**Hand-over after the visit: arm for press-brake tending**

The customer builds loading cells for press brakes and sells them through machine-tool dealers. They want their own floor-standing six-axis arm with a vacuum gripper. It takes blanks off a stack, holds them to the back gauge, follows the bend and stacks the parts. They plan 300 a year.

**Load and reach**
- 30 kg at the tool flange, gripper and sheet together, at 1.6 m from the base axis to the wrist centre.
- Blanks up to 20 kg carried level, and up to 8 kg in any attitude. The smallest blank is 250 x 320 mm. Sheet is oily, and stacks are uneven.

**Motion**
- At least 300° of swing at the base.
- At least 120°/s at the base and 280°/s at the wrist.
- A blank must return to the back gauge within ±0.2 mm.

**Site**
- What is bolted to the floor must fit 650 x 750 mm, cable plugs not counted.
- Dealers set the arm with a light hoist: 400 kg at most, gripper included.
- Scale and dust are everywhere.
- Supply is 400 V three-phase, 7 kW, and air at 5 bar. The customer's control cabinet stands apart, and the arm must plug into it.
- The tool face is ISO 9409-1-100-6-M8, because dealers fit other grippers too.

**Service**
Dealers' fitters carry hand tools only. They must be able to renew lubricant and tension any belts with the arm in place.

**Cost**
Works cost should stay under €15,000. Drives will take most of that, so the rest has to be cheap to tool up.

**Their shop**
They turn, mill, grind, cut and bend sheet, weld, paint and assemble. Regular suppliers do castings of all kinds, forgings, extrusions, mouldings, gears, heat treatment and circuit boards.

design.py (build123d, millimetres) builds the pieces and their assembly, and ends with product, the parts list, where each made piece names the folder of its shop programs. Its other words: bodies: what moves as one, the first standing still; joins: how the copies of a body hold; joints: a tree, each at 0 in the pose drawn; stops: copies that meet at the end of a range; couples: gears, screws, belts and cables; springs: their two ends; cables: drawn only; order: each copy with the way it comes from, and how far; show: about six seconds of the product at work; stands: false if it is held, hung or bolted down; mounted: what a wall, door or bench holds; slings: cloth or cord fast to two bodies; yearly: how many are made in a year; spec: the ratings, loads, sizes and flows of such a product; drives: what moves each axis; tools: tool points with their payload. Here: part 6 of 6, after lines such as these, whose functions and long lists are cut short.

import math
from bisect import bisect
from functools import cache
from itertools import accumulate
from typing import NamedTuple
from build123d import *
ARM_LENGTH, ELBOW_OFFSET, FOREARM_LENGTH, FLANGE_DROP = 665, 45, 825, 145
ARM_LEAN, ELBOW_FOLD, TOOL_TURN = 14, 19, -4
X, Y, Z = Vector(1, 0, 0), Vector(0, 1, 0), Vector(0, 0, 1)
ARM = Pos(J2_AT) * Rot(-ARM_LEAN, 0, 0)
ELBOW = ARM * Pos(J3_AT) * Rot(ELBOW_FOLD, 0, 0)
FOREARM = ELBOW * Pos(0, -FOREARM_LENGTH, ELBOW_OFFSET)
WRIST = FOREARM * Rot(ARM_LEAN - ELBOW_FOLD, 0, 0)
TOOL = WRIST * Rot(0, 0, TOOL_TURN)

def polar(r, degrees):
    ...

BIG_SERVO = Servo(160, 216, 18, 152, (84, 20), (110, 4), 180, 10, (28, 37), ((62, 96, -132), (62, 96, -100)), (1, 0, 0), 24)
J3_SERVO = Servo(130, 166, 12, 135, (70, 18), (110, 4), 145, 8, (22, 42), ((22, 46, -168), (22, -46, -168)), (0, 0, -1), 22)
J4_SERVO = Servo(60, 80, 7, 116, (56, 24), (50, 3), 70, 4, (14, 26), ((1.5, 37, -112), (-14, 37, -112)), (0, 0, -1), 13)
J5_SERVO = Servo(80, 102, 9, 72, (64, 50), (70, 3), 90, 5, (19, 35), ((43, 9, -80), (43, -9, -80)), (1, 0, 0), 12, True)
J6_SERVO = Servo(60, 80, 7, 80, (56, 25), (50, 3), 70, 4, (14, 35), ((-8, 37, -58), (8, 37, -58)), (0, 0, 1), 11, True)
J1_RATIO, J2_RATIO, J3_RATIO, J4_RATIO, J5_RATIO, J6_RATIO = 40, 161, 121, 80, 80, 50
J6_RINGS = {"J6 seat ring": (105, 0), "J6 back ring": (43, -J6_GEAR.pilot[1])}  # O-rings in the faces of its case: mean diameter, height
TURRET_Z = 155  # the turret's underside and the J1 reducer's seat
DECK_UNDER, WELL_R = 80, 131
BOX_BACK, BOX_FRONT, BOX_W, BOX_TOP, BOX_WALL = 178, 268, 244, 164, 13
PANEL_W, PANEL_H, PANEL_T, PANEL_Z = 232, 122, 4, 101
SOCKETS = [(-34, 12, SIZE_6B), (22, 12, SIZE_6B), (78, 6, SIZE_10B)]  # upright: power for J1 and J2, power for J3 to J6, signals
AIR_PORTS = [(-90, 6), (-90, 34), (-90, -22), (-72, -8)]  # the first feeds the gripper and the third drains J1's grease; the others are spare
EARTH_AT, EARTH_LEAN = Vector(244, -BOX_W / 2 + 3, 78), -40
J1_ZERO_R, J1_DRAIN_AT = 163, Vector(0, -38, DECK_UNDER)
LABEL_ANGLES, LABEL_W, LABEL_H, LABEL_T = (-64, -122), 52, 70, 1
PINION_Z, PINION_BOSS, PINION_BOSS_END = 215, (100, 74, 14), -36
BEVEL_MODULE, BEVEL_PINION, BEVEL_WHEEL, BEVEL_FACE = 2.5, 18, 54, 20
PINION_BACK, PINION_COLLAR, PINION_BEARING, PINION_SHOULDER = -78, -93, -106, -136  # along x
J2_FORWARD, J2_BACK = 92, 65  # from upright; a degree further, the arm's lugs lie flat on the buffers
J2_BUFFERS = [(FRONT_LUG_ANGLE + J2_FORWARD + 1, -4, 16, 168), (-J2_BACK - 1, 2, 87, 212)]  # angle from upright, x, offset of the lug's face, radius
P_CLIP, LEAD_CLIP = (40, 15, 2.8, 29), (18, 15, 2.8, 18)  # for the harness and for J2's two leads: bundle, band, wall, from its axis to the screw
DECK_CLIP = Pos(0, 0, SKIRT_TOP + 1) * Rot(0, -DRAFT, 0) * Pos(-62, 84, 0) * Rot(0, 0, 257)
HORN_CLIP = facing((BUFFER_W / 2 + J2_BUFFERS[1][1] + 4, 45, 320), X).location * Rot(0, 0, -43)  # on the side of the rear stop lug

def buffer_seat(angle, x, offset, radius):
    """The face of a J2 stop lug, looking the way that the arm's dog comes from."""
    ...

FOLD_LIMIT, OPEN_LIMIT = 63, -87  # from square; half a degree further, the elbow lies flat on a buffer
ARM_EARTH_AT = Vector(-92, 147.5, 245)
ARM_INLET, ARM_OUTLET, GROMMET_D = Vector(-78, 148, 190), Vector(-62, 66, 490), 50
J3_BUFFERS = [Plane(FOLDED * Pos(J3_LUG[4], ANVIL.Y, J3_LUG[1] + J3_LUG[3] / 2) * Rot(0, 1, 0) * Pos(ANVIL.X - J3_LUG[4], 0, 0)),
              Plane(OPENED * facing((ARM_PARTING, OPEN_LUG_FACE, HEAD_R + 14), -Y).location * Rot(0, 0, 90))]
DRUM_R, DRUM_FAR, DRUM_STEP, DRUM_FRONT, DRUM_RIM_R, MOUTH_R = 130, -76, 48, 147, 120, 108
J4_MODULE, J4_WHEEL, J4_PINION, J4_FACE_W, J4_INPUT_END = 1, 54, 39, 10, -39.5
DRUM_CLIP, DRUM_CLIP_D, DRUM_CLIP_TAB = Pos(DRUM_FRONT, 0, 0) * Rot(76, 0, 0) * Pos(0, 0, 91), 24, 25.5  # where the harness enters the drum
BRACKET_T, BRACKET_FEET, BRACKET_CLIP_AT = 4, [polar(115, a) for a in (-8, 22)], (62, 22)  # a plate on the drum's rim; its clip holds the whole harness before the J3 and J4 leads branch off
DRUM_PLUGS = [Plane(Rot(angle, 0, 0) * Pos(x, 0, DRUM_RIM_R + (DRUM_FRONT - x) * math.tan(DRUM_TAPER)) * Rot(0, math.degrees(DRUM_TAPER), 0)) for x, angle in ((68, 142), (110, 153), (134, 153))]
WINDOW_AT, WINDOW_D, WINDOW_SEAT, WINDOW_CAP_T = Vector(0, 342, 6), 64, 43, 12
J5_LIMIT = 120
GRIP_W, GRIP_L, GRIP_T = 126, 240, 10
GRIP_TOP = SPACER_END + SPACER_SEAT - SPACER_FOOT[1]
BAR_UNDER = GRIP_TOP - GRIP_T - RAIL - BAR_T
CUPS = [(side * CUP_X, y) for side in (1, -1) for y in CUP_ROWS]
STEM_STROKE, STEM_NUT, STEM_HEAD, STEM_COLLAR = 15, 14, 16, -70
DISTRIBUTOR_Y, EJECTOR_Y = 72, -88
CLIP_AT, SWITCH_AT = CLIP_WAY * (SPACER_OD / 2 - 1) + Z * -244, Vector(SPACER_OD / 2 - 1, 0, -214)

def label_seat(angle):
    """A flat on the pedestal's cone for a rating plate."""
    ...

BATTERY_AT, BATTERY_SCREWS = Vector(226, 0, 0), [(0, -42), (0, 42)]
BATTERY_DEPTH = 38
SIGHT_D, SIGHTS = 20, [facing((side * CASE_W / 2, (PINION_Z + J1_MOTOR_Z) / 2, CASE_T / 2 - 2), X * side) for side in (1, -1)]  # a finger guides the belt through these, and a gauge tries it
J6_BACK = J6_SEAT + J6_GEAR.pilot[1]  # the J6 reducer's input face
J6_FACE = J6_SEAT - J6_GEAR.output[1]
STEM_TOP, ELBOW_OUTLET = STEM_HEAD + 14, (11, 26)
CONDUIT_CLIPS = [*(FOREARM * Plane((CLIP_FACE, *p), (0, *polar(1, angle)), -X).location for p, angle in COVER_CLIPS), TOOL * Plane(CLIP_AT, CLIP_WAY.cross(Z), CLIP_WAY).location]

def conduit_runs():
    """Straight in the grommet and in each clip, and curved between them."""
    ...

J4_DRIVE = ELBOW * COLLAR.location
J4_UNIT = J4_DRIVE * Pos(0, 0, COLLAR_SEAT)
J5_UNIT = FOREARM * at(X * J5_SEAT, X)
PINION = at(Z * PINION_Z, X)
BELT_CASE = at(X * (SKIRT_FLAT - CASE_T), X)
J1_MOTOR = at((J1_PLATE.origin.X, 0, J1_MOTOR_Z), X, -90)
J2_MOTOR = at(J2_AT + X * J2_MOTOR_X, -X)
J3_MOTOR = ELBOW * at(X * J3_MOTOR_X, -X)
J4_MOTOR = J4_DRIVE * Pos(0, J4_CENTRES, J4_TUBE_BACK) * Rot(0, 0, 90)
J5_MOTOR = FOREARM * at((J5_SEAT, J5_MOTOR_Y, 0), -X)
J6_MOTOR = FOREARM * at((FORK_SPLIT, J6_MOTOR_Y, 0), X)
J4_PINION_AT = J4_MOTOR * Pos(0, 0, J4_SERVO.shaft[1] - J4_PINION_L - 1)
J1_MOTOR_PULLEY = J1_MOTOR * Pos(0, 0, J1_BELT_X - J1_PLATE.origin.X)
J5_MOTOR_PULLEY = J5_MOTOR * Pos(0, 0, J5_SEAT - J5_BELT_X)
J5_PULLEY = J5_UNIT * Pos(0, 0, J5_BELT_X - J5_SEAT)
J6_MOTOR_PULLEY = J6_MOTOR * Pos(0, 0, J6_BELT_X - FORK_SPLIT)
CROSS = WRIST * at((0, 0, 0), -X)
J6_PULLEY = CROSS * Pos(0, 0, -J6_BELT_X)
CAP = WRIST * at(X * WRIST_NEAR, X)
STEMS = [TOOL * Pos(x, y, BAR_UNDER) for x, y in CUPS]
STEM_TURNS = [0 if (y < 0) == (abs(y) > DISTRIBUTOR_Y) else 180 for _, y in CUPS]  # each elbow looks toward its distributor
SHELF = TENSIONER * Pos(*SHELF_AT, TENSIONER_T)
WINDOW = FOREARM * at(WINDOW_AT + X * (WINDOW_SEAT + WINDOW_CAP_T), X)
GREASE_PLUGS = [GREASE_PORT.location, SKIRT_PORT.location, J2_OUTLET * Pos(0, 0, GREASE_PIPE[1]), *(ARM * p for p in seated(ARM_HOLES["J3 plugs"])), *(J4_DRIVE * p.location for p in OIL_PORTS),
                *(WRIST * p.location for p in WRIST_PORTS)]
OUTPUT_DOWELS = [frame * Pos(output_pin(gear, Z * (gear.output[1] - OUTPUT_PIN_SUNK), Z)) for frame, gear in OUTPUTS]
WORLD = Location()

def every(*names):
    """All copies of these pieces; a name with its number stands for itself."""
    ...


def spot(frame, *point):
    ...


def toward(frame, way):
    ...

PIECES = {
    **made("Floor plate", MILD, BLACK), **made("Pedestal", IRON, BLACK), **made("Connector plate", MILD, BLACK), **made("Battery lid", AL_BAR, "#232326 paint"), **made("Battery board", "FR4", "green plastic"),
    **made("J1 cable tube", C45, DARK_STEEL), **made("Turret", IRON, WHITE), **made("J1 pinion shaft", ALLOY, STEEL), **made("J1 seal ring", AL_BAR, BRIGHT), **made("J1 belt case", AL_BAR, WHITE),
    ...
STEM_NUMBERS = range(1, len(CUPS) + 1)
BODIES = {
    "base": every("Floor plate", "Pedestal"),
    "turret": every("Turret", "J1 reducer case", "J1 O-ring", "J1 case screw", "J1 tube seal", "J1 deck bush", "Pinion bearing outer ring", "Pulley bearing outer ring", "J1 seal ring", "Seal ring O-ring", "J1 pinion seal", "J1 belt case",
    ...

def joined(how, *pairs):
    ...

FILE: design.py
JOINS = [
    *joined("press", ("J1 tube bush", "J1 cable tube"), ("J1 deck bush", "Turret"), ("J1 pulley", "J1 pinion shaft"), ("J2 buffer", "Turret"), ("J3 buffer", "Lower arm"),
            ("J1 cable tube", "Pedestal"), ("J1 stop buffer", "J1 stop pin"), ("J1 tube seal", "Turret"), ("J2 input seal", "Turret"), ("J1 pinion seal", "J1 seal ring"), ("J3 input seal", "Elbow housing"),
            ("Pinion bearing inner ring", "J1 pinion shaft"), ("Pulley bearing inner ring", "J1 pinion shaft"), ("Arm cable entry-1", "Lower arm"), ("Arm cable entry-2", "Lower arm"),
            ("Arm cable entry-3", "J1 tensioner"), ("Drum plug", "Elbow housing"), ("J4 plate dowel", "J4 collar"), ("J4 tube seal", "J4 motor plate"),
            ("J4 cable tube", "J4 output flange"), ("J4 cable entry", "J4 cable tube"), ("J4 edge bush", "J4 cable tube"), ("Cap O-ring", "Forearm"), ("Cap O-ring", "Window cap"), ("Hose grommet", "Forearm"), ("Hose grommet", "Hose conduit"),
            ("Foot dowel", "Floor plate"), ("Forearm dowel", "J4 output flange"), ("Side arm dowel", "Forearm"), ("Sight plug", "J1 belt case"), ("Drain stopper", "Air fitting-3"), ("Wrist shaft seal-1", "Wrist cap"),
            ("Wrist shaft seal-2", "J6 bearing housing"), ("Wrist bearing inner ring", "Wrist cap"), ("Tool pin", "Tool flange"),
            *((f"Shaft bearing inner ring-{k}", "J6 shaft" if k > 2 else "Cross shaft") for k in (1, 2, 3, 4)),
            *((f"Tube plug-{k}", f"Gripper rail-{(k + 1) // 2}") for k in (1, 2, 3, 4)), *((f"Suction cup-{k}", f"Cup fitting-{k}") for k in STEM_NUMBERS)),
    *joined("glue", ("Rating plate", "Pedestal"), ("Type plate", "Lower arm"), ("Wrist plate", "Forearm"), ("J1 stop pin", "Pedestal")),  # the pin with retaining compound
    *joined("glue", ("Output dowel-1", "J1 reducer carrier"), *((f"Output dowel-{k}", f"J{k} reducer output") for k in (2, 3, 4, 5, 6))),  # oil-tolerant anaerobic retaining compound
    *joined("clamp", *((f"Conduit clip-{k}", "Hose conduit") for k in (1, 2, 3)))]


def hinge(name, on, moves, frame, axis, span=None):
    return {"name": name, "type": "hinge", "on": on, "moves": moves, "at": spot(frame, 0, 0, 0), "axis": toward(frame, axis), **({"range": span} if span else {})}


def rotor(name, on, frame, axis):
    return hinge(name, on, name, frame, axis)


J5_POSE = 90 + ARM_LEAN - ELBOW_FOLD  # down from straight
JOINTS = [
    hinge("J1", "base", "turret", Pos(0, 0, TURRET_Z), Z, [-90 - 170, -90 + 170]),
    hinge("J2", "turret", "lower arm", ARM, X, [ARM_LEAN - J2_BACK, ARM_LEAN + J2_FORWARD]),
    hinge("J3", "lower arm", "elbow", ELBOW, X, [OPEN_LIMIT - ELBOW_FOLD, FOLD_LIMIT - ELBOW_FOLD]),
    hinge("J4", "elbow", "forearm", J4_UNIT, Z, [-180, 180]),
    hinge("J5", "forearm", "wrist", WRIST, X, [-J5_POSE - J5_LIMIT, J5_LIMIT - J5_POSE]),
    hinge("J6", "wrist", "tool", WRIST * Pos(0, 0, J6_FACE), Z, [-360, 360]),
    rotor("J1 input", "turret", Pos(0, 0, TURRET_Z), Z), rotor("J1 pinion", "turret", Pos(PINION_BEARING, 0, PINION_Z), X), rotor("J1 rotor", "turret", J1_MOTOR, Z),
    rotor("J2 rotor", "turret", J2_MOTOR, -Z), rotor("J3 rotor", "elbow", J3_MOTOR, -Z), rotor("J4 input", "elbow", J4_UNIT, Z), rotor("J4 rotor", "elbow", J4_MOTOR, Z),
    rotor("J5 input", "forearm", J5_UNIT, Z), rotor("J5 rotor", "forearm", J5_MOTOR, -Z),
    rotor("J6 input", "wrist", WRIST * Pos(0, 0, J6_BACK), Z), rotor("cross shaft", "wrist", CAP, Z), rotor("J6 rotor", "forearm", J6_MOTOR, Z),
    *[{"name": f"cup {k}", "type": "slide", "on": "tool", "moves": f"cup {k}", "at": spot(p, 0, 0, 0), "axis": [0, 0, 1], "range": [0, STEM_STROKE]} for k, p in zip(STEM_NUMBERS, STEMS)]]


def couple(follows, drive, first, second, **how):
    return {"follows": follows, "drive": drive, "between": every(first, second), **how}

COUPLES = [
    couple("J1 input", "J1", "J1 reducer input", "J1 reducer carrier", ratio=-J1_RATIO, unit=True),
    couple("J1 pinion", "J1 input", "J1 bevel pinion", "J1 crown gear", ratio=-BEVEL_WHEEL / BEVEL_PINION),
    couple("J1 rotor", "J1 pinion", "J1 motor pulley", "J1 pulley", belt="J1 belt-1"),
    couple("J2 rotor", "J2", "J2 reducer input gear", "J2 reducer output", ratio=J2_RATIO, unit=True),
    couple("J3 rotor", "J3", "J3 reducer input gear", "J3 reducer case", ratio=J3_RATIO - 1, unit=True),
    couple("J4 input", "J4", "J4 reducer input", "J4 reducer output", ratio=-J4_RATIO, unit=True),
    couple("J4 rotor", "J4 input", "J4 pinion", "J4 gear", ratio=-J4_WHEEL / J4_PINION),
    couple("J5 input", "J5", "J5 reducer input", "J5 reducer output", ratio=-J5_RATIO, unit=True),
    couple("J5 rotor", "J5 input", "J5 motor pulley", "J5 pulley", belt="J5 belt-1"),
    couple("J6 input", "J6", "J6 reducer input", "J6 reducer output", ratio=-J6_RATIO, unit=True),
    couple("cross shaft", "J6 input", "Mitre gear-1", "Mitre gear-2", ratio=1),
    couple("J6 rotor", "cross shaft", "J6 motor pulley", "J6 pulley", belt="J6 belt-1")]  # the belt passes J5, so this rotor also turns with J5, as its drive says
# Rated and peak: no more than the motor gives through its gearing, nor than the reducer bears on average and in starts and stops
DRIVES = [{"joint": axis, "by": every(f"{axis} motor", f"{axis} motor rotor"), "rated": rated, "peak": peak, "speed": speed, "brake": True, **({"with": "J5"} if axis == "J6" else {})}
          for axis, rated, peak, speed in (("J1", 900, 2000, 145), ("J2", 1225, 3000, 105), ("J3", 575, 1500, 170), ("J4", 145, 300, 320), ("J5", 140, 300, 320), ("J6", 45, 135, 450))]


# ---------------------------------------------------------------- order of assembly
def first(*names):
    return {"put": every(*names)}


def put(names, frame, way, travel):
    return {"put": every(*names.split(", ")), "from": toward(frame, way), "travel": travel}


def led(names, frame, *moves):
    return {"put": every(*names.split(", ")), "path": [[round(v, 3) for v in toward(frame, move)] for move in moves]}


def slipped(name):
    """An O-ring or circlip opened into its groove, or a belt slipped over its pulleys."""
    return {"put": every(name), "in_place": "opened"}


def group(name, *steps):
    return {"group": name, "steps": list(steps)}


def plugged(*numbers):
    return [put(f"Grease plug-{k}", GREASE_PLUGS[k - 1], Z, 20) for k in numbers]


def pinned(k):
    return put(f"Output dowel-{k}", OUTPUT_DOWELS[k - 1], Z, 20)


def bearing(name, k=1):
    return f"{name} inner ring-{k}, {name} outer ring-{k}"


def motor_with_pulley(axis, frame, pulley, set_screw_name):
    return [first(f"{axis} motor", f"{axis} motor rotor"), put(f"{axis} motor pulley", frame, Z, 60), put(set_screw_name, pulley, Y, 30)]


ORDER = [
    group("pinion", first("J1 pinion shaft"), put(bearing("Pinion bearing"), PINION, Z, 60), put(bearing("Pulley bearing"), PINION, -Z, 60), put("Pinion shim", PINION, Z, 40),
          put("Pinion key", PINION, X, 20), put("J1 bevel pinion", PINION, Z, 50), put("Set screw M6-1", PINION, Y, 30)),
    group("seal ring", first("J1 seal ring"), put("J1 pinion seal", PINION, -Z, 20), slipped("Seal ring O-ring")),
    group("J1 reducer", first("J1 reducer case", "J1 reducer carrier", "J1 reducer input"), slipped("J1 O-ring"), slipped("J1 face ring"), pinned(1), put("Crown shim", WORLD, Z, 20),
          put("J1 crown gear", WORLD, Z, 40), put("Crown gear screw", WORLD, Z, 40)),
    group("turret", first("Turret"), put("J1 tube seal", WORLD, -Z, 90), put("J1 deck bush", WORLD, Z, 15), put("@pinion", WORLD, -X, 110), put("@seal ring", WORLD, -X, 50), put("J1 pulley key", PINION, X, 10),
          put("@J1 reducer", WORLD, -Z, 90), put("J1 case screw", WORLD, -Z, 80), put("J2 input seal", WORLD, X, 90), *plugged(1, 2),
          *[put(f"J2 buffer-{k + 1}", buffer_seat(*b).location, Z, 20) for k, b in enumerate(J2_BUFFERS)]),
    group("connectors", first("Connector plate"), put("Air fitting", WORLD, X, 30), put("Air nut", WORLD, -X, 20), *[put(f"Socket housing-{k}, Plug hood-{k}", WORLD, X, 30) for k in (1, 2)],
          put("Signal socket housing, Signal plug hood", WORLD, X, 30), put("Drain stopper", WORLD, X, 30),
          put("Socket screw", WORLD, X, 100), put("Standoff", WORLD, -X, 20), put("Battery board", WORLD, -X, 20), put("Board screw", WORLD, -X, 20)),
    group("battery", first("Battery lid"), put("Encoder battery", WORLD, -Z, 20), put("Battery screw", WORLD, -Z, 30)),
    group("pedestal", first("Pedestal"), put("J1 cable tube", WORLD, -Z, 220), put("J1 tube bush", WORLD, -Z, 60), put("J1 stop pin", WORLD, Z, 60), put("J1 stop buffer", WORLD, Z, 40), put("@battery", WORLD, Z, 40), put("Lid screw", WORLD, Z, 30),
          put("@turret", WORLD, Z, 150), put("J1 carrier screw", WORLD, -Z, 100), put("Drain elbow", WORLD, -Z, 70), put("@connectors", WORLD, X, 40), put("Panel screw", WORLD, X, 30),
          put("Earth terminal-1", WORLD, -Y, 30), put("Earth screw-1", WORLD, -Y, 30), *[put(f"Rating plate-{k + 1}", label_seat(a).location, Z, 40) for k, a in enumerate(LABEL_ANGLES)]),
    first("Floor plate"), put("Washer-1, Washer-2, Washer-3, Washer-4", WORLD, Z, 20), put("Anchor bolt", WORLD, Z, 60), put("Foot dowel", WORLD, Z, 30),
    put("@pedestal", WORLD, Z, 60), put("Washer-5, Washer-6, Washer-7, Washer-8", WORLD, Z, 20), put("Foot screw", WORLD, Z, 80),

    group("J2 reducer", first("J2 reducer case", "J2 reducer output"), slipped("J2 O-ring"), slipped("J2 face ring"), pinned(2)),
    group("J2 motor", first("J2 motor", "J2 motor rotor"), put("J2 reducer input gear", WORLD, -X, 50), put("J2 draw bolt", WORLD, -X, 80)),
    put("@J2 reducer", WORLD, -X, 100), put("J2 case screw", WORLD, -X, 70),
    group("lower arm", first("Lower arm"), put("Arm cable entry-1", ARM, Y, 30), put("Arm cable entry-2", ARM, -X, 30), put("Type plate", ARM, -Y, 30), put("Grease pipe", WORLD, -X, 50), *plugged(3, 4, 5),
          *[put(f"J3 buffer-{k}", ARM * p.location, Z, 20) for k, p in enumerate(J3_BUFFERS, 1)], put("Earth terminal-2", ARM, Y, 30), put("Earth screw-2", ARM, Y, 30)),
    put("@lower arm", WORLD, -X, 300), put("Hub washer", WORLD, -X, 50), put("J2 output screw", WORLD, -X, 90),
    put("@J2 motor", WORLD, X, 170), put("J2 motor screw", WORLD, X, 220),
    put("J1 belt case", WORLD, -X, 50), put("Belt case screw", WORLD, -X, 60), put("J1 pulley", WORLD, -X, 40), put("End washer", WORLD, -X, 30), put("End screw with thread lock", WORLD, -X, 40), slipped("J1 belt"),
    group("J1 motor", *motor_with_pulley("J1", J1_MOTOR, J1_MOTOR_PULLEY, "Set screw M6-2"), put("J1 motor plate", WORLD, X, 60), put("J1 motor screw", WORLD, -X, 200)),
    put("@J1 motor", WORLD, -X, 60), put("J1 plate washer", WORLD, -X, 20), put("J1 plate screw", WORLD, -X, 50),
    put("J1 tensioner", WORLD, Z, 20), put("Tensioner screw", WORLD, Z, 30), put("Belt draw screw", WORLD, Z, 40), put("Arm cable entry-3", WORLD, Z, 20),
    *[put(f"Sight plug-{k}", BELT_CASE * p.location, Z, 20) for k, p in enumerate(SIGHTS, 1)],
    led("Hub cover", WORLD, X * -5.7, Y * -280), put("Hub cover screw", WORLD, -X, 30),  # it slides in behind the J1 drive

    group("J3 reducer", first("J3 reducer case", "J3 reducer output"), slipped("J3 O-ring"), slipped("J3 face ring"), pinned(3)),
    group("J3 motor", first("J3 motor", "J3 motor rotor"), put("J3 reducer input gear", WORLD, -X, 50), put("J3 draw bolt", WORLD, -X, 80)),
    put("@J3 reducer", WORLD, X, 180), put("J3 case screw", WORLD, X, 180),
    group("elbow", first("Elbow housing"), put("J3 input seal", WORLD, X, 200), *[put(f"Drum plug-{k}", ELBOW * p.location, Z, 20) for k, p in enumerate(DRUM_PLUGS, 1)]),
    put("@elbow", WORLD, X, 200), put("J3 washer", WORLD, X, 200), put("J3 output screw", WORLD, X, 220), put("@J3 motor", WORLD, X, 280), put("J3 motor screw", WORLD, X, 200),

    group("J4 reducer", first("J4 reducer case", "J4 reducer output", "J4 reducer input"), slipped("J4 O-ring"), slipped("J4 face ring"), pinned(4)),
    group("J4 plate", first("J4 motor plate"), put("J4 tube seal", J4_DRIVE, Z, 20)),
    group("J4 motor", first("J4 motor", "J4 motor rotor"), put("J4 pinion", J4_MOTOR, Z, 40), put("Set screw M4-1", J4_PINION_AT, Y, 20)),
    group("J4 drive", first("J4 collar"), put("@J4 reducer", J4_DRIVE, Z, 100), put("J4 case screw", J4_DRIVE, Z, 60), put("J4 gear", J4_DRIVE, -Z, 40), put("J4 gear screw", J4_DRIVE, -Z, 40),
          put("J4 plate dowel", J4_DRIVE, -Z, 20), put("@J4 plate", J4_DRIVE, -Z, 20), put("J4 plate screw", J4_DRIVE, -Z, 30), put("@J4 motor", J4_DRIVE, -Z, 40), put("J4 motor screw", J4_DRIVE, -Z, 160),
          put("J4 zero plate", J4_DRIVE, X, 20), put("Zero plate screw", J4_DRIVE, X, 20)),
    put("@J4 drive", J4_DRIVE, Z, 220), put("Collar screw", J4_DRIVE, Z, 80),
    group("J4 output", first("J4 output flange"), put("J4 cable tube", J4_DRIVE, Z, 140), put("J4 cable entry", J4_DRIVE, Z, 20), put("J4 edge bush", J4_DRIVE, -Z, 20), put("Forearm dowel", J4_DRIVE, Z, 20)),
    put("@J4 output", J4_DRIVE, Z, 130), put("J4 output screw", J4_DRIVE, Z, 50), *plugged(6, 7),
    led("Grease plug-8", J4_DRIVE, Y * -40, X * 150),  # the drain's, from the side and then up

    group("J5 reducer", first("J5 reducer case", "J5 reducer output", "J5 reducer input"), put("J5 pulley", WORLD, -X, 40), put("Set screw M4-2", J5_PULLEY, Y, 30), pinned(5),
          slipped("J5 O-ring"), slipped("J5 face ring")),
    group("J5 motor", *motor_with_pulley("J5", J5_MOTOR, J5_MOTOR_PULLEY, "Set screw M4-3")),
    group("J6 motor", *motor_with_pulley("J6", J6_MOTOR, J6_MOTOR_PULLEY, "Set screw M4-4")),
    group("J6 spindle", first("J6 shaft"), put(bearing("Shaft bearing", 3), WORLD, Z, 40)),  # each bearing is pressed against the collar by its inner ring, and its outer ring slides into its seat
    group("J6 shaft", first("J6 bearing housing"), put("Wrist shaft seal-2", WORLD, Z, 30), put("@J6 spindle", WORLD, Z, 110), put(bearing("Shaft bearing", 4), WORLD, -Z, 40), slipped("J6 shaft circlip"),
          put("Mitre shim-2", WORLD, Z, 30), put("Shaft key-3, Shaft key-4", WRIST, X, 20)),
    group("J6 drive", first("J6 reducer case", "J6 reducer output", "J6 reducer input"), *map(slipped, J6_RINGS), put("@J6 shaft", WORLD, Z, 50), put("J6 housing screw", WORLD, Z, 80),
          put("Mitre gear-2", WORLD, Z, 30), put("Mitre set screw-2", WRIST, Y, 20), pinned(6)),
    group("mitre", first("Cross shaft"), put(bearing("Shaft bearing", 1), WORLD, -X, 40), put("Mitre shim-1", WORLD, -X, 30), put("Shaft key-1", CROSS, X, 20), put("Mitre gear-1", WORLD, -X, 30), put("Mitre set screw-1", CROSS, Y, 30)),
    group("cross shaft", first("Wrist cap"), slipped("Wrist cap O-ring"), put("Wrist shaft seal-1", WORLD, -X, 30), put("@mitre", WORLD, -X, 70), put(bearing("Shaft bearing", 2), WORLD, X, 40),
          put("Shaft key-2", CROSS, X, 40), put("J6 pulley", WORLD, X, 30), put("Set screw M4-5", J6_PULLEY, Y, 30)),
    group("side arm", first("Side arm"), put("@J6 motor", WORLD, -X, 60), put("J6 motor washer", WORLD, X, 40), put("J6 motor screw", WORLD, X, 50)),
    put("Forearm", J4_DRIVE, Z, 40), *[led(", ".join(every("Forearm screw")[3 * k:3 * k + 3]), FOREARM, Y * -33, side * 60) for k, side in enumerate((X, Z, -X, -Z))],
    put("Hose grommet", WORLD, -X, 40),
    put("@J5 reducer", WORLD, X, 150), put("J5 case screw", WORLD, X, 100), put("@J5 motor", WORLD, X, 150), put("J5 motor washer", WORLD, -X, 30), put("J5 motor screw", WORLD, -X, 50), slipped("J5 belt"),
    put("Wrist housing", WORLD, X, 90), put("J5 output screw", WORLD, X, 90), *plugged(9, 10), put("@J6 drive", WORLD, -Z, 100), put("J6 case screw", WORLD, -Z, 50),
    put("@cross shaft", WORLD, X, 50), put("Wrist cap screw", WORLD, X, 60), put(bearing("Wrist bearing"), WORLD, X, 50), put("Side arm dowel", WORLD, X, 30), put("@side arm", WORLD, X, 130), put("Side arm screw", WORLD, X, 70),
    slipped("J6 belt"), put("Tool flange", WORLD, -Z, 30), put("J6 output screw", WORLD, -Z, 40), put("Tool pin", WORLD, -Z, 30),

    put("Harness bracket", WORLD, X, 20), put("Bracket screw", WORLD, X, 20), put("Harness clip-1", DECK_CLIP, Z, 20), put("Harness clip screw-1", DECK_CLIP, Z, 30),  # the clips close on the harness
    put("Harness clip-2, J2 lead clip, Harness clamp", WORLD, X, 30), put("Harness clip screw-2, Harness clip screw-3, Harness clamp screw", WORLD, X, 30),
    group("cap", first("Window cap"), slipped("Cap O-ring")), put("@cap", WINDOW, Z, 40), put("Nose hatch", WORLD, -X, 30), put("Nose hatch screw", WORLD, -X, 30),
    group("belt cover", first("Belt cover"), put("Conduit clip-2", WORLD, -X, 50), put("Cover clip screw-2", WORLD, -X, 50), put("Clip nut", WORLD, X, 30)),
    put("Side cover", WORLD, X, 30), put("Side cover screw", WORLD, X, 30), put("@belt cover", WORLD, -X, 30), put("Belt cover screw", WORLD, -X, 30), put("Conduit clip-1", WORLD, -X, 50), put("Cover clip screw-1", WORLD, -X, 50),
    put("Top hatch", FOREARM, Z, 30), put("Top hatch screw", FOREARM, Z, 30), put("Wrist plate", FOREARM, Z, 30), put("Arm cover", ARM, -Y, 30), put("Arm cover screw", ARM, -Y, 30),
    put("Hood gland", WORLD, X, 30),

    group("spacer", first("Spacer flange"), put("Spacer tube", WORLD, -Z, 20), put("Spacer top screw", WORLD, Z, 30)),
    group("gripper plate", first("Gripper plate"), put("Spacer foot", WORLD, Z, 20), put("Gripper screw", WORLD, Z, 30), put("Vacuum distributor", WORLD, Z, 20), put("Distributor screw", WORLD, Z, 30),
          put("Vacuum ejector", WORLD, -Z, 20), put("Ejector screw", WORLD, -Z, 50)),
    put("@spacer", WORLD, -Z, 30), put("Tool screw", WORLD, -Z, 40), put("@gripper plate", WORLD, -Z, 30), put("Spacer foot screw", WORLD, -Z, 70),
    *[step for k in (1, 2) for step in (group(f"rail {k}", first(f"Gripper rail-{k}"), put(", ".join(every("Rail sleeve")[k - 1::2]), WORLD, Z, 50)), put(f"@rail {k}", WORLD, -Z, 50))],
    put("Tube plug-1, Tube plug-3", TOOL, -Y, 20), put("Tube plug-2, Tube plug-4", TOOL, Y, 20), put("Cross bar", WORLD, -Z, 20), put("Rail screw", WORLD, -Z, 70),
    *[put(f"Stem guide-{k}, Stem rod-{k}, Stem spring-{k}", WORLD, -Z, 50) for k in STEM_NUMBERS], put("Stem nut", WORLD, Z, 60), *[led(", ".join(every("Tube elbow")[4 * k:4 * k + 4]), TOOL, Z * 10, side * 60) for k, side in enumerate((X, -X))],
    put("Cup fitting", WORLD, -Z, 20), put("Suction cup", WORLD, -Z, 20),
    put("Vacuum switch", TOOL, X, 30), put("Switch screw", TOOL, X, 30),
    put("Conduit clip-3", CONDUIT_CLIPS[2], Z, 50), put("Clip screw", CONDUIT_CLIPS[2], Z, 50), {"put": every("Hose conduit"), "in_place": "threaded"}]


# The cabinet, with the controller, six servo drives and the safety relay, stands apart; its cables end at the three connectors.
# Rails: motor power, 400 V three-phase from each drive, 25 A peak on J1 and J2, 15 A on J3, 6 A on J4 to J6; 24 V 5 A for the brakes;
#   5 V 1 A for the encoders, with 3.6 V 1 mA from the battery while the cabinet is off; 24 V 0.5 A for the gripper; air at 5 bar.
# The cabinet's breakers guard the drives, and its fuses the 24 V and 5 V rails.
# J1, J2 motor and brake: drives 1, 2 and their brake outputs, 4 x 2.5 + 2 x 0.75 mm2 each, from the first connector (two modules of 3 poles at 40 A and 4 at 10 A, and earth).
# J3 to J6 motor and brake: drives 3 to 6 and their brake outputs, 4 x 1.5 mm2 for J3 and 4 x 0.75 for the others, each with 2 x 0.5 mm2, from the second connector (20 poles at 16 A, and earth).
# Encoders: each to its drive's feedback input, three screened pairs (5 V, data, battery), from the signal connector; of its 42 poles they take 24, their screens 6 and the gripper 5.
# The cabinet's end of each connector is one cable of up to 18 mm. Behind the plate all leads are tied down, which isn't drawn
# Battery: to J1 of the battery board, whose J2 feeds the six battery pairs. It lasts two years with the cabinet off, and is changed with the cabinet on.
# Gripper: two outputs of the controller for the ejector's suction and blow-off valves, and an input for the vacuum switch, 5 x 0.34 mm2, from the signal connector
#   to the ejector's plug, where the switch's lead joins. The check valve keeps the sheet if air or power fails; the blow-off valve lets air in behind it, and the sheet goes.
# Earth: turret, elbow and forearm by the earth cores of the motors that they carry, the lower arm by a lead of 6 mm2 from the second connector to its screw,
#   and 6 mm2 from the pedestal's screw to the cell's earth bar. Wrist and gripper carry only 24 V.
# The emergency stop is on the pendant: its safety relay cuts the drives and the brakes' 24 V, and the brakes close.
FRAMES = {"base": WORLD, "turret": WORLD, "lower arm": ARM, "elbow": ELBOW, "forearm": FOREARM, "tool": TOOL, **{f"cup {k}": TOOL for k in STEM_NUMBERS}}


def way(body, *corners_of):
    """Corners of a cable's way on one body: x, y, z in that body's frame, and the radius of the bend if it has one of its own."""
    return [(body, Vector(spot(FRAMES[body], *c[:3])), c[3] if len(c) > 3 else 0) for c in corners_of]


def beside(corners_of, offset):
    """The same way at a distance; the offset is square to its first run, and is carried round each bend."""
    runs = [(b[1] - a[1]).normalized() for a, b in zip(corners_of, corners_of[1:])]
    moved = []
    for (body, p, r), a, b in zip(corners_of, runs[:1] + runs, runs + runs[-1:]):
        shift = offset.dot(b) / (1 + a.dot(b))
        moved.append((body, p + offset - a * shift, r - offset.dot((b - a * a.dot(b)).normalized()) if r and a.dot(b) < 0.999 else r))
        offset -= (a + b) * shift
    return moved


def cable(d, finish, corners_of, cloth=False):
    """Straight runs, and an arc at each corner; a sleeve of cloth bends as the leads in it do."""
    runs = [(b[1] - a[1]).normalized() for a, b in zip(corners_of, corners_of[1:])]
    points = [(corners_of[0][0], corners_of[0][1], runs[0])]
    for (body, p, r), a, b in zip(corners_of[1:], runs, runs[1:]):
        turn, inward, r = math.acos(min(a.dot(b), 1)), b - a * a.dot(b), r if cloth else max(r, BEND * d)
        steps = math.ceil(turn / 0.8) if turn > 0.02 else 0
        for t in (turn * k / steps for k in range(steps + 1)) if steps else (0,):
            side = inward.normalized() if steps else inward
            points.append((body, p + a * r * (math.sin(t) - math.tan(turn / 2)) + side * r * (1 - math.cos(t)), a * math.cos(t) + side * math.sin(t)))
    points.append((corners_of[-1][0], corners_of[-1][1], runs[-1]))
    return {"d": d, "finish": finish, "through": [[body, [round(v, 2) for v in p], [round(v, 4) for v in run]] for body, p, run in points]}


def into(body, motor, servo, k, lead):
    """The last straight run, into a motor's power (0) or encoder (1) plug."""
    return [(body, Vector(spot(motor, *(Vector(servo.plugs[k]) + Vector(servo.plug_way) * length))), 0) for length in (lead, 0)]


def through(clip, size, *steps):
    """Points on the axis of a harness clip."""
    return [spot(clip, 0, step, size[0] / 2 + size[2]) for step in steps]


BEND, SLEEVE_D, LOOP_R = 3.3, P_CLIP[0], 122
INSERT_X, FLOOR_RUN, LOOP_X, MOUTH_RUN = BOX_FRONT - 10, 50, -156, DRUM_FRONT + BRACKET_T + P_CLIP[0] / 2 + P_CLIP[2]
BEFORE_CLIP, AFTER_CLIP = through(DECK_CLIP, P_CLIP, 36, -30)
# J1: the leads are of the torsion kind, and are laid untwisted with J1 in the middle of its range. From the connector plate they lie in a loose loop in the pedestal, and rise
#   in a sleeve through the two bushes: 1,000 lie free up to the turret's clips, so they twist by 170 degrees a metre at most.
SLACK = way("base", (0, 0, TURRET_Z), (0, 0, FLOOR_RUN, 34), (-128, 0, FLOOR_RUN, 50), (-128, 112, FLOOR_RUN, 50), (100, 120, FLOOR_RUN, 50), (150, 20, FLOOR_RUN))
# J2: the loop from the tensioner's shelf to the arm is 540 long. It is slack with J2 forward, and with J2 back it hangs no lower than the turret's deck.
SPINE = [*way("base", (0, 0, FLOOR_RUN)),
         *way("turret", (0, 0, 272, 34), (*BEFORE_CLIP, 36), (*AFTER_CLIP, 50), (*spot(SHELF, 0, 0, 0)[:2], AFTER_CLIP[2], 45), (*spot(SHELF, 0, 0, 75), 60), (-240, 200, 540, 70), (-225, 288, 482, 56), (-150, 262, 448, 56)),
         *way("lower arm", (ARM_INLET.X, 220, ARM_INLET.Z, 60), (ARM_INLET.X, 106, ARM_INLET.Z, 34), (-66, 104, 290, 60), (-10, ARM_OUTLET.Y, ARM_OUTLET.Z, 34), (-118, ARM_OUTLET.Y, ARM_OUTLET.Z, 40), (LOOP_X, 102, 570, 70)),
         *way("elbow", (LOOP_X, 70, 20, LOOP_R), (-105, 140, 195, LOOP_R), (190, 140, 142, 72), (MOUTH_RUN, 140, BRACKET_CLIP_AT[1], 44), (MOUTH_RUN, -88, BRACKET_CLIP_AT[1], 30),
              (76, -88, 22, 27), (76, -135, 38, 27), (0, -190, ELBOW_OFFSET, 40), (0, -270, ELBOW_OFFSET)),
         *way("forearm", (0, 430, 0, 40))]
AT_TUBE, AT_DECK, AT_ARM, AT_OUTLET, AT_DRUM = 1, 4, 10, 13, 19  # where the branches leave it
J2_PLACE = Vector(*polar(14.3, 318))  # J2's two leads leave the tube side by side
J2_RUN = way("turret", (J2_PLACE.X, J2_PLACE.Y, TURRET_Z), (J2_PLACE.X, J2_PLACE.Y, 258, 36), *((*p, 38) for p in through(HORN_CLIP, LEAD_CLIP, -48, 48)), (150, 80, 320, 40), (212, 30, 305, 38), (184, 1, 290))


def lead(d, finish, start, place, leaves, *branch):
    """A cable from the connector plate, at its place (radius, angle) in the harness, and on along its own branch."""
    offset = Vector(*polar(*place))
    *slack, (_, gathered, _) = beside(SLACK, offset)
    inside = way("base", (INSERT_X, *start), (226 + 0.3 * (start[1] - 115), *start), (182, start[0] / 3, gathered.Z))
    return cable(d, finish, [*inside, *slack[:0:-1], *beside(SPINE, offset)[1:leaves], *(c for part in branch for c in part)])


def j2_lead(d, start, place, k, length):
    return lead(d, SILVER, start, place, AT_TUBE, beside(J2_RUN, Vector(*polar(*place)) - J2_PLACE)[1:-1], into("turret", J2_MOTOR, BIG_SERVO, k, length))


def pole(socket, column, row):
    return SOCKETS[socket][0] + 6.5 * column, PANEL_Z + SOCKETS[socket][1] + 12 * row


def in_conduit(body, runs):
    return [(body, edge @ ((k + 0.5) / count), 0) for edge in runs for count in [math.ceil(edge.length / 34)] for k in range(count)]


def to_gripper(side):
    """Out of the forearm's far window, through the conduit, and in a sleeve across the gripper's front."""
    outside = [*way("forearm", (0, 430, 0), tuple(WINDOW_AT)), *in_conduit("forearm", conduit_runs()[1:5]), *in_conduit("tool", conduit_runs()[5:6]), *GRIPPER_RUN]
    return beside(outside, Vector(toward(FOREARM, Z)) * side)[1:-1]


GRIPPER_RUN = [("tool", conduit_runs()[-1] @ 0, 0), *way("tool", (68, 28.5, CLIP_AT.Z, 50), (62, -94, -252, 50), (-46, -82, -252))]
UNDER_PLATE = GRIP_TOP - GRIP_T
EJECTOR_BACK, EJECTOR_FRONT, PORT_Z = EJECTOR_Y + 33, EJECTOR_Y - 23, GRIP_TOP + 7
POWER, SIGNAL, SILVER, AIR, EARTH, CLOTH, SILVER_WRAP = "black rubber", "#3a3c40 rubber", "#c4c6c8 plastic", "#e4e4de plastic", "#d9a81e plastic", "#a9a9ab fabric", "#c4c6c8 fabric"
CABLES = [
    lead(10, SILVER, pole(0, 0, -1), (14, 30), AT_DECK, way("turret", (-165, 150, 240), (-305, 96, 222)), into("turret", J1_MOTOR, BIG_SERVO, 0, 43)[1:]),
    lead(6, SILVER, pole(2, -1, -1.5), (16, 60), AT_DECK, way("turret", (-165, 142, 232), (-273, 96, 235)), into("turret", J1_MOTOR, BIG_SERVO, 1, 30)[1:]),
    j2_lead(10, pole(0, 0, 0), (14, 330), 0, 36), j2_lead(6, pole(2, -1, -0.5), (16, 300), 1, 26),
    lead(9, SILVER, pole(1, -1, 0), (14.5, 270), AT_DRUM, way("elbow", (182, 22, 14)), into("elbow", J3_MOTOR, J3_SERVO, 0, 37)),
    lead(6, SILVER, pole(2, -1, 0.5), (13, 90), AT_DRUM, way("elbow", (182, 20, 36)), into("elbow", J3_MOTOR, J3_SERVO, 1, 37)[1:]),
    lead(7, SILVER, pole(1, -1, -1), (14, 210), AT_DRUM, way("elbow", (176, 20, 36), (172, -78, 46), (70, -82, 52), (56, -104, 91.5)), into("elbow", J4_MOTOR, J4_SERVO, 0, 38)),
    lead(6, SILVER, pole(2, -1, 1.5), (13, 150), AT_DRUM, way("elbow", (168, 20, 36), (165, -74, 56), (70, -80, 62), (54, -108, 78)), into("elbow", J4_MOTOR, J4_SERVO, 1, 34)),
    lead(7, SILVER, pole(1, 1, -1), (7.5, 0), None, into("forearm", J5_MOTOR, J5_SERVO, 0, 40)),
    lead(6, SILVER, pole(2, 1, 1.5), (7.5, 60), None, into("forearm", J5_MOTOR, J5_SERVO, 1, 40)),
    lead(7, SILVER, pole(1, 1, 0), (7.5, 120), None, way("forearm", (24, 310, 38.5), (24, 200, 38.5)), into("forearm", J6_MOTOR, J6_SERVO, 0, 47)),
    lead(6, SILVER, pole(2, 1, 0.5), (7.5, 180), None, way("forearm", (16, 310, 38.5), (16, 200, 38.5)), into("forearm", J6_MOTOR, J6_SERVO, 1, 39)),
    lead(8, AIR, (AIR_PORTS[0][0], PANEL_Z + AIR_PORTS[0][1]), (7.5, 240), None, to_gripper(3),
         way("tool", (-90, EJECTOR_Y + 4, -252), (-90, EJECTOR_Y + 4, UNDER_PLATE - 45), (-7, EJECTOR_Y + 4, UNDER_PLATE - 45))),
    lead(5, SILVER, pole(2, 1, -0.5), (7.5, 300), None, to_gripper(-4), way("tool", (-90, -74, -252), (-90, EJECTOR_Y + 26, UNDER_PLATE - 44), (-10.5, EJECTOR_Y + 26, UNDER_PLATE - 44))),
    lead(5, EARTH, pole(1, 0, -1.7), (15, 180), AT_ARM, way("lower arm", (ARM_INLET.X + 6, 180, ARM_INLET.Z + 12), (-42, ARM_EARTH_AT.Y + 16, ARM_EARTH_AT.Z - 24), (-42, ARM_EARTH_AT.Y + 8, ARM_EARTH_AT.Z),
                                                                (ARM_EARTH_AT.X + 24, ARM_EARTH_AT.Y + 3, ARM_EARTH_AT.Z))),
    cable(SLEEVE_D, CLOTH, [*way("base", (0, 0, DECK_UNDER + 4)), *SPINE[AT_TUBE:AT_ARM], *way("lower arm", tuple(ARM_INLET + Y * 14))], cloth=True),
    cable(SLEEVE_D, CLOTH, [*way("lower arm", tuple(ARM_OUTLET - X * 16)), *SPINE[AT_OUTLET:AT_DRUM], *way("elbow", (MOUTH_RUN, BRACKET_CLIP_AT[0] - 16, BRACKET_CLIP_AT[1]))], cloth=True),
    cable(DRUM_CLIP_D, SILVER_WRAP, [*way("elbow", (MOUTH_RUN, BRACKET_CLIP_AT[0] - 16, BRACKET_CLIP_AT[1])), SPINE[AT_DRUM], *way("elbow", (DRUM_FRONT - 12, -88, 22))], cloth=True),
    cable(LEAD_CLIP[0], SILVER_WRAP, [*way("turret", *through(HORN_CLIP, LEAD_CLIP, -16)), *J2_RUN[3:]], cloth=True),
    cable(15, "#d6d5cf fabric", [("tool", conduit_runs()[-1] @ 0.9, 0), *GRIPPER_RUN[1:]], cloth=True),
    cable(8, AIR, way("base", tuple(J1_DRAIN_AT + Vector(ELBOW_OUTLET[0], 0, -ELBOW_OUTLET[1])), (186, -50, DECK_UNDER - ELBOW_OUTLET[1]), (212, AIR_PORTS[2][0], PANEL_Z + AIR_PORTS[2][1]), (INSERT_X, AIR_PORTS[2][0], PANEL_Z + AIR_PORTS[2][1]))),
    cable(3, POWER, way("base", (BATTERY_AT.X, 20, BOX_TOP - BATTERY_DEPTH), (BATTERY_AT.X, 20, 72), (250, 20, 72))),
    cable(3, SIGNAL, way("base", (250, 48, 72), (236, 48, 72), (236, *pole(2, 1, -1.5)), (INSERT_X, *pole(2, 1, -1.5)))),
    cable(4, EARTH, way("base", tuple(EARTH_AT + X.rotate(Axis.Y, -EARTH_LEAN) * 24 - Y * 3), (276, -122, 51), (300, -150, 35))),
    cable(6, AIR, way("tool", (0, EJECTOR_FRONT, UNDER_PLATE - 26), (0, -134, UNDER_PLATE - 26), (0, -134, PORT_Z), (0, -DISTRIBUTOR_Y - 20, PORT_Z))),
    cable(6, AIR, way("tool", (-6, EJECTOR_BACK, UNDER_PLATE - 26), (-6, 136, UNDER_PLATE - 26), (0, 136, PORT_Z), (0, DISTRIBUTOR_Y + 20, PORT_Z))),
    cable(4, AIR, way("tool", (40, -3, SWITCH_AT.Z - 15), (40, -3, -246), (34, -40, -244), (0, -DISTRIBUTOR_Y, -244), (0, -DISTRIBUTOR_Y, GRIP_TOP + 14))),
    cable(3, SIGNAL, way("tool", (40, 3, SWITCH_AT.Z - 15), (40, 3, -242), (54, 17, -261), (68, 17, -264), (68, 17, UNDER_PLATE - 46), (-1, 17, UNDER_PLATE - 46), (-1, -8, UNDER_PLATE - 16), (-1, EJECTOR_BACK, UNDER_PLATE - 16))),
    *[cable(6, AIR, [*way("tool", (math.copysign(36, x), y + turn * 30.5, PORT_Z)), *way(f"cup {k}", (x, y + turn * 30.5, BAR_UNDER + STEM_TOP + ELBOW_OUTLET[1]), (x, y + turn * 10, BAR_UNDER + STEM_TOP + ELBOW_OUTLET[1]))])
      for k, (x, y), turn in zip(STEM_NUMBERS, CUPS, (-1 if t else 1 for t in STEM_TURNS))]]

product = {
    "name": "Six-axis press-brake tending robot arm with vacuum gripper",
    "yearly": 300,
    "pieces": PIECES,
    "bodies": BODIES,
    "joins": JOINS,
    "joints": JOINTS,
    "couples": COUPLES,
    "drives": DRIVES,
    "stops": [{"joint": f"cup {k}", "at": end, "between": [f"Stem rod-{k}", f"Stem guide-{k}"]} for k in STEM_NUMBERS for end in (0, STEM_STROKE)],
    "springs": [{"copy": f"Stem spring-{k}", "from": ["tool", spot(p, 0, 0, -STEM_NUT)], "to": [f"cup {k}", spot(p, 0, 0, STEM_COLLAR)]} for k, p in zip(STEM_NUMBERS, STEMS)],
    "tools": [{"on": "Tool flange-1", "at": spot(TOOL, 0, 0, -FLANGE_DROP), "payload_kg": 30}],  # at the flange: the gripper and the sheet together
    "slings": [["Hose conduit-1", "forearm", "tool"]],
    "cables": CABLES,
    "order": ORDER,
    "show": [
        {"move": {"J2": 38, "J3": -16, "J5": -22}, "seconds": 1.2},
        {"move": {f"cup {k}": STEM_STROKE - 3 for k in STEM_NUMBERS}, "seconds": 0.3},
        {"move": {"J2": 12, "J3": -12, "J5": 0, **{f"cup {k}": 0 for k in STEM_NUMBERS}}, "seconds": 0.6},
        {"move": {"J1": -100, "J6": 90}, "seconds": 1},
        {"move": {"J2": 22, "J3": -38, "J5": -45}, "seconds": 1},
        {"move": {"J4": 180, "J5": -130, "J6": 0}, "seconds": 1.1},
        {"move": {"J1": 0, "J2": 0, "J3": 0, "J4": 0, "J5": 0}, "seconds": 1.5}],
    "stands": False,
    "mounted": every("Floor plate", "Anchor bolt"),
    "spec": {"grams": 356000,  # the arm's 260 kg, and an estimated 90 for the floor plate and 6 for the gripper
             "volts": 400, "watts": 7000, "mates": [["Tool flange-1", "PCD 100"]],
             "flows": [{"of": "air", "bar": 0.8, "in": spot(STEMS[0], 0, 0, STEM_COLLAR - 31), "out": spot(STEMS[0], 0, ELBOW_OUTLET[0] - 1, STEM_TOP + ELBOW_OUTLET[1]), "bore": 3.5}]}}
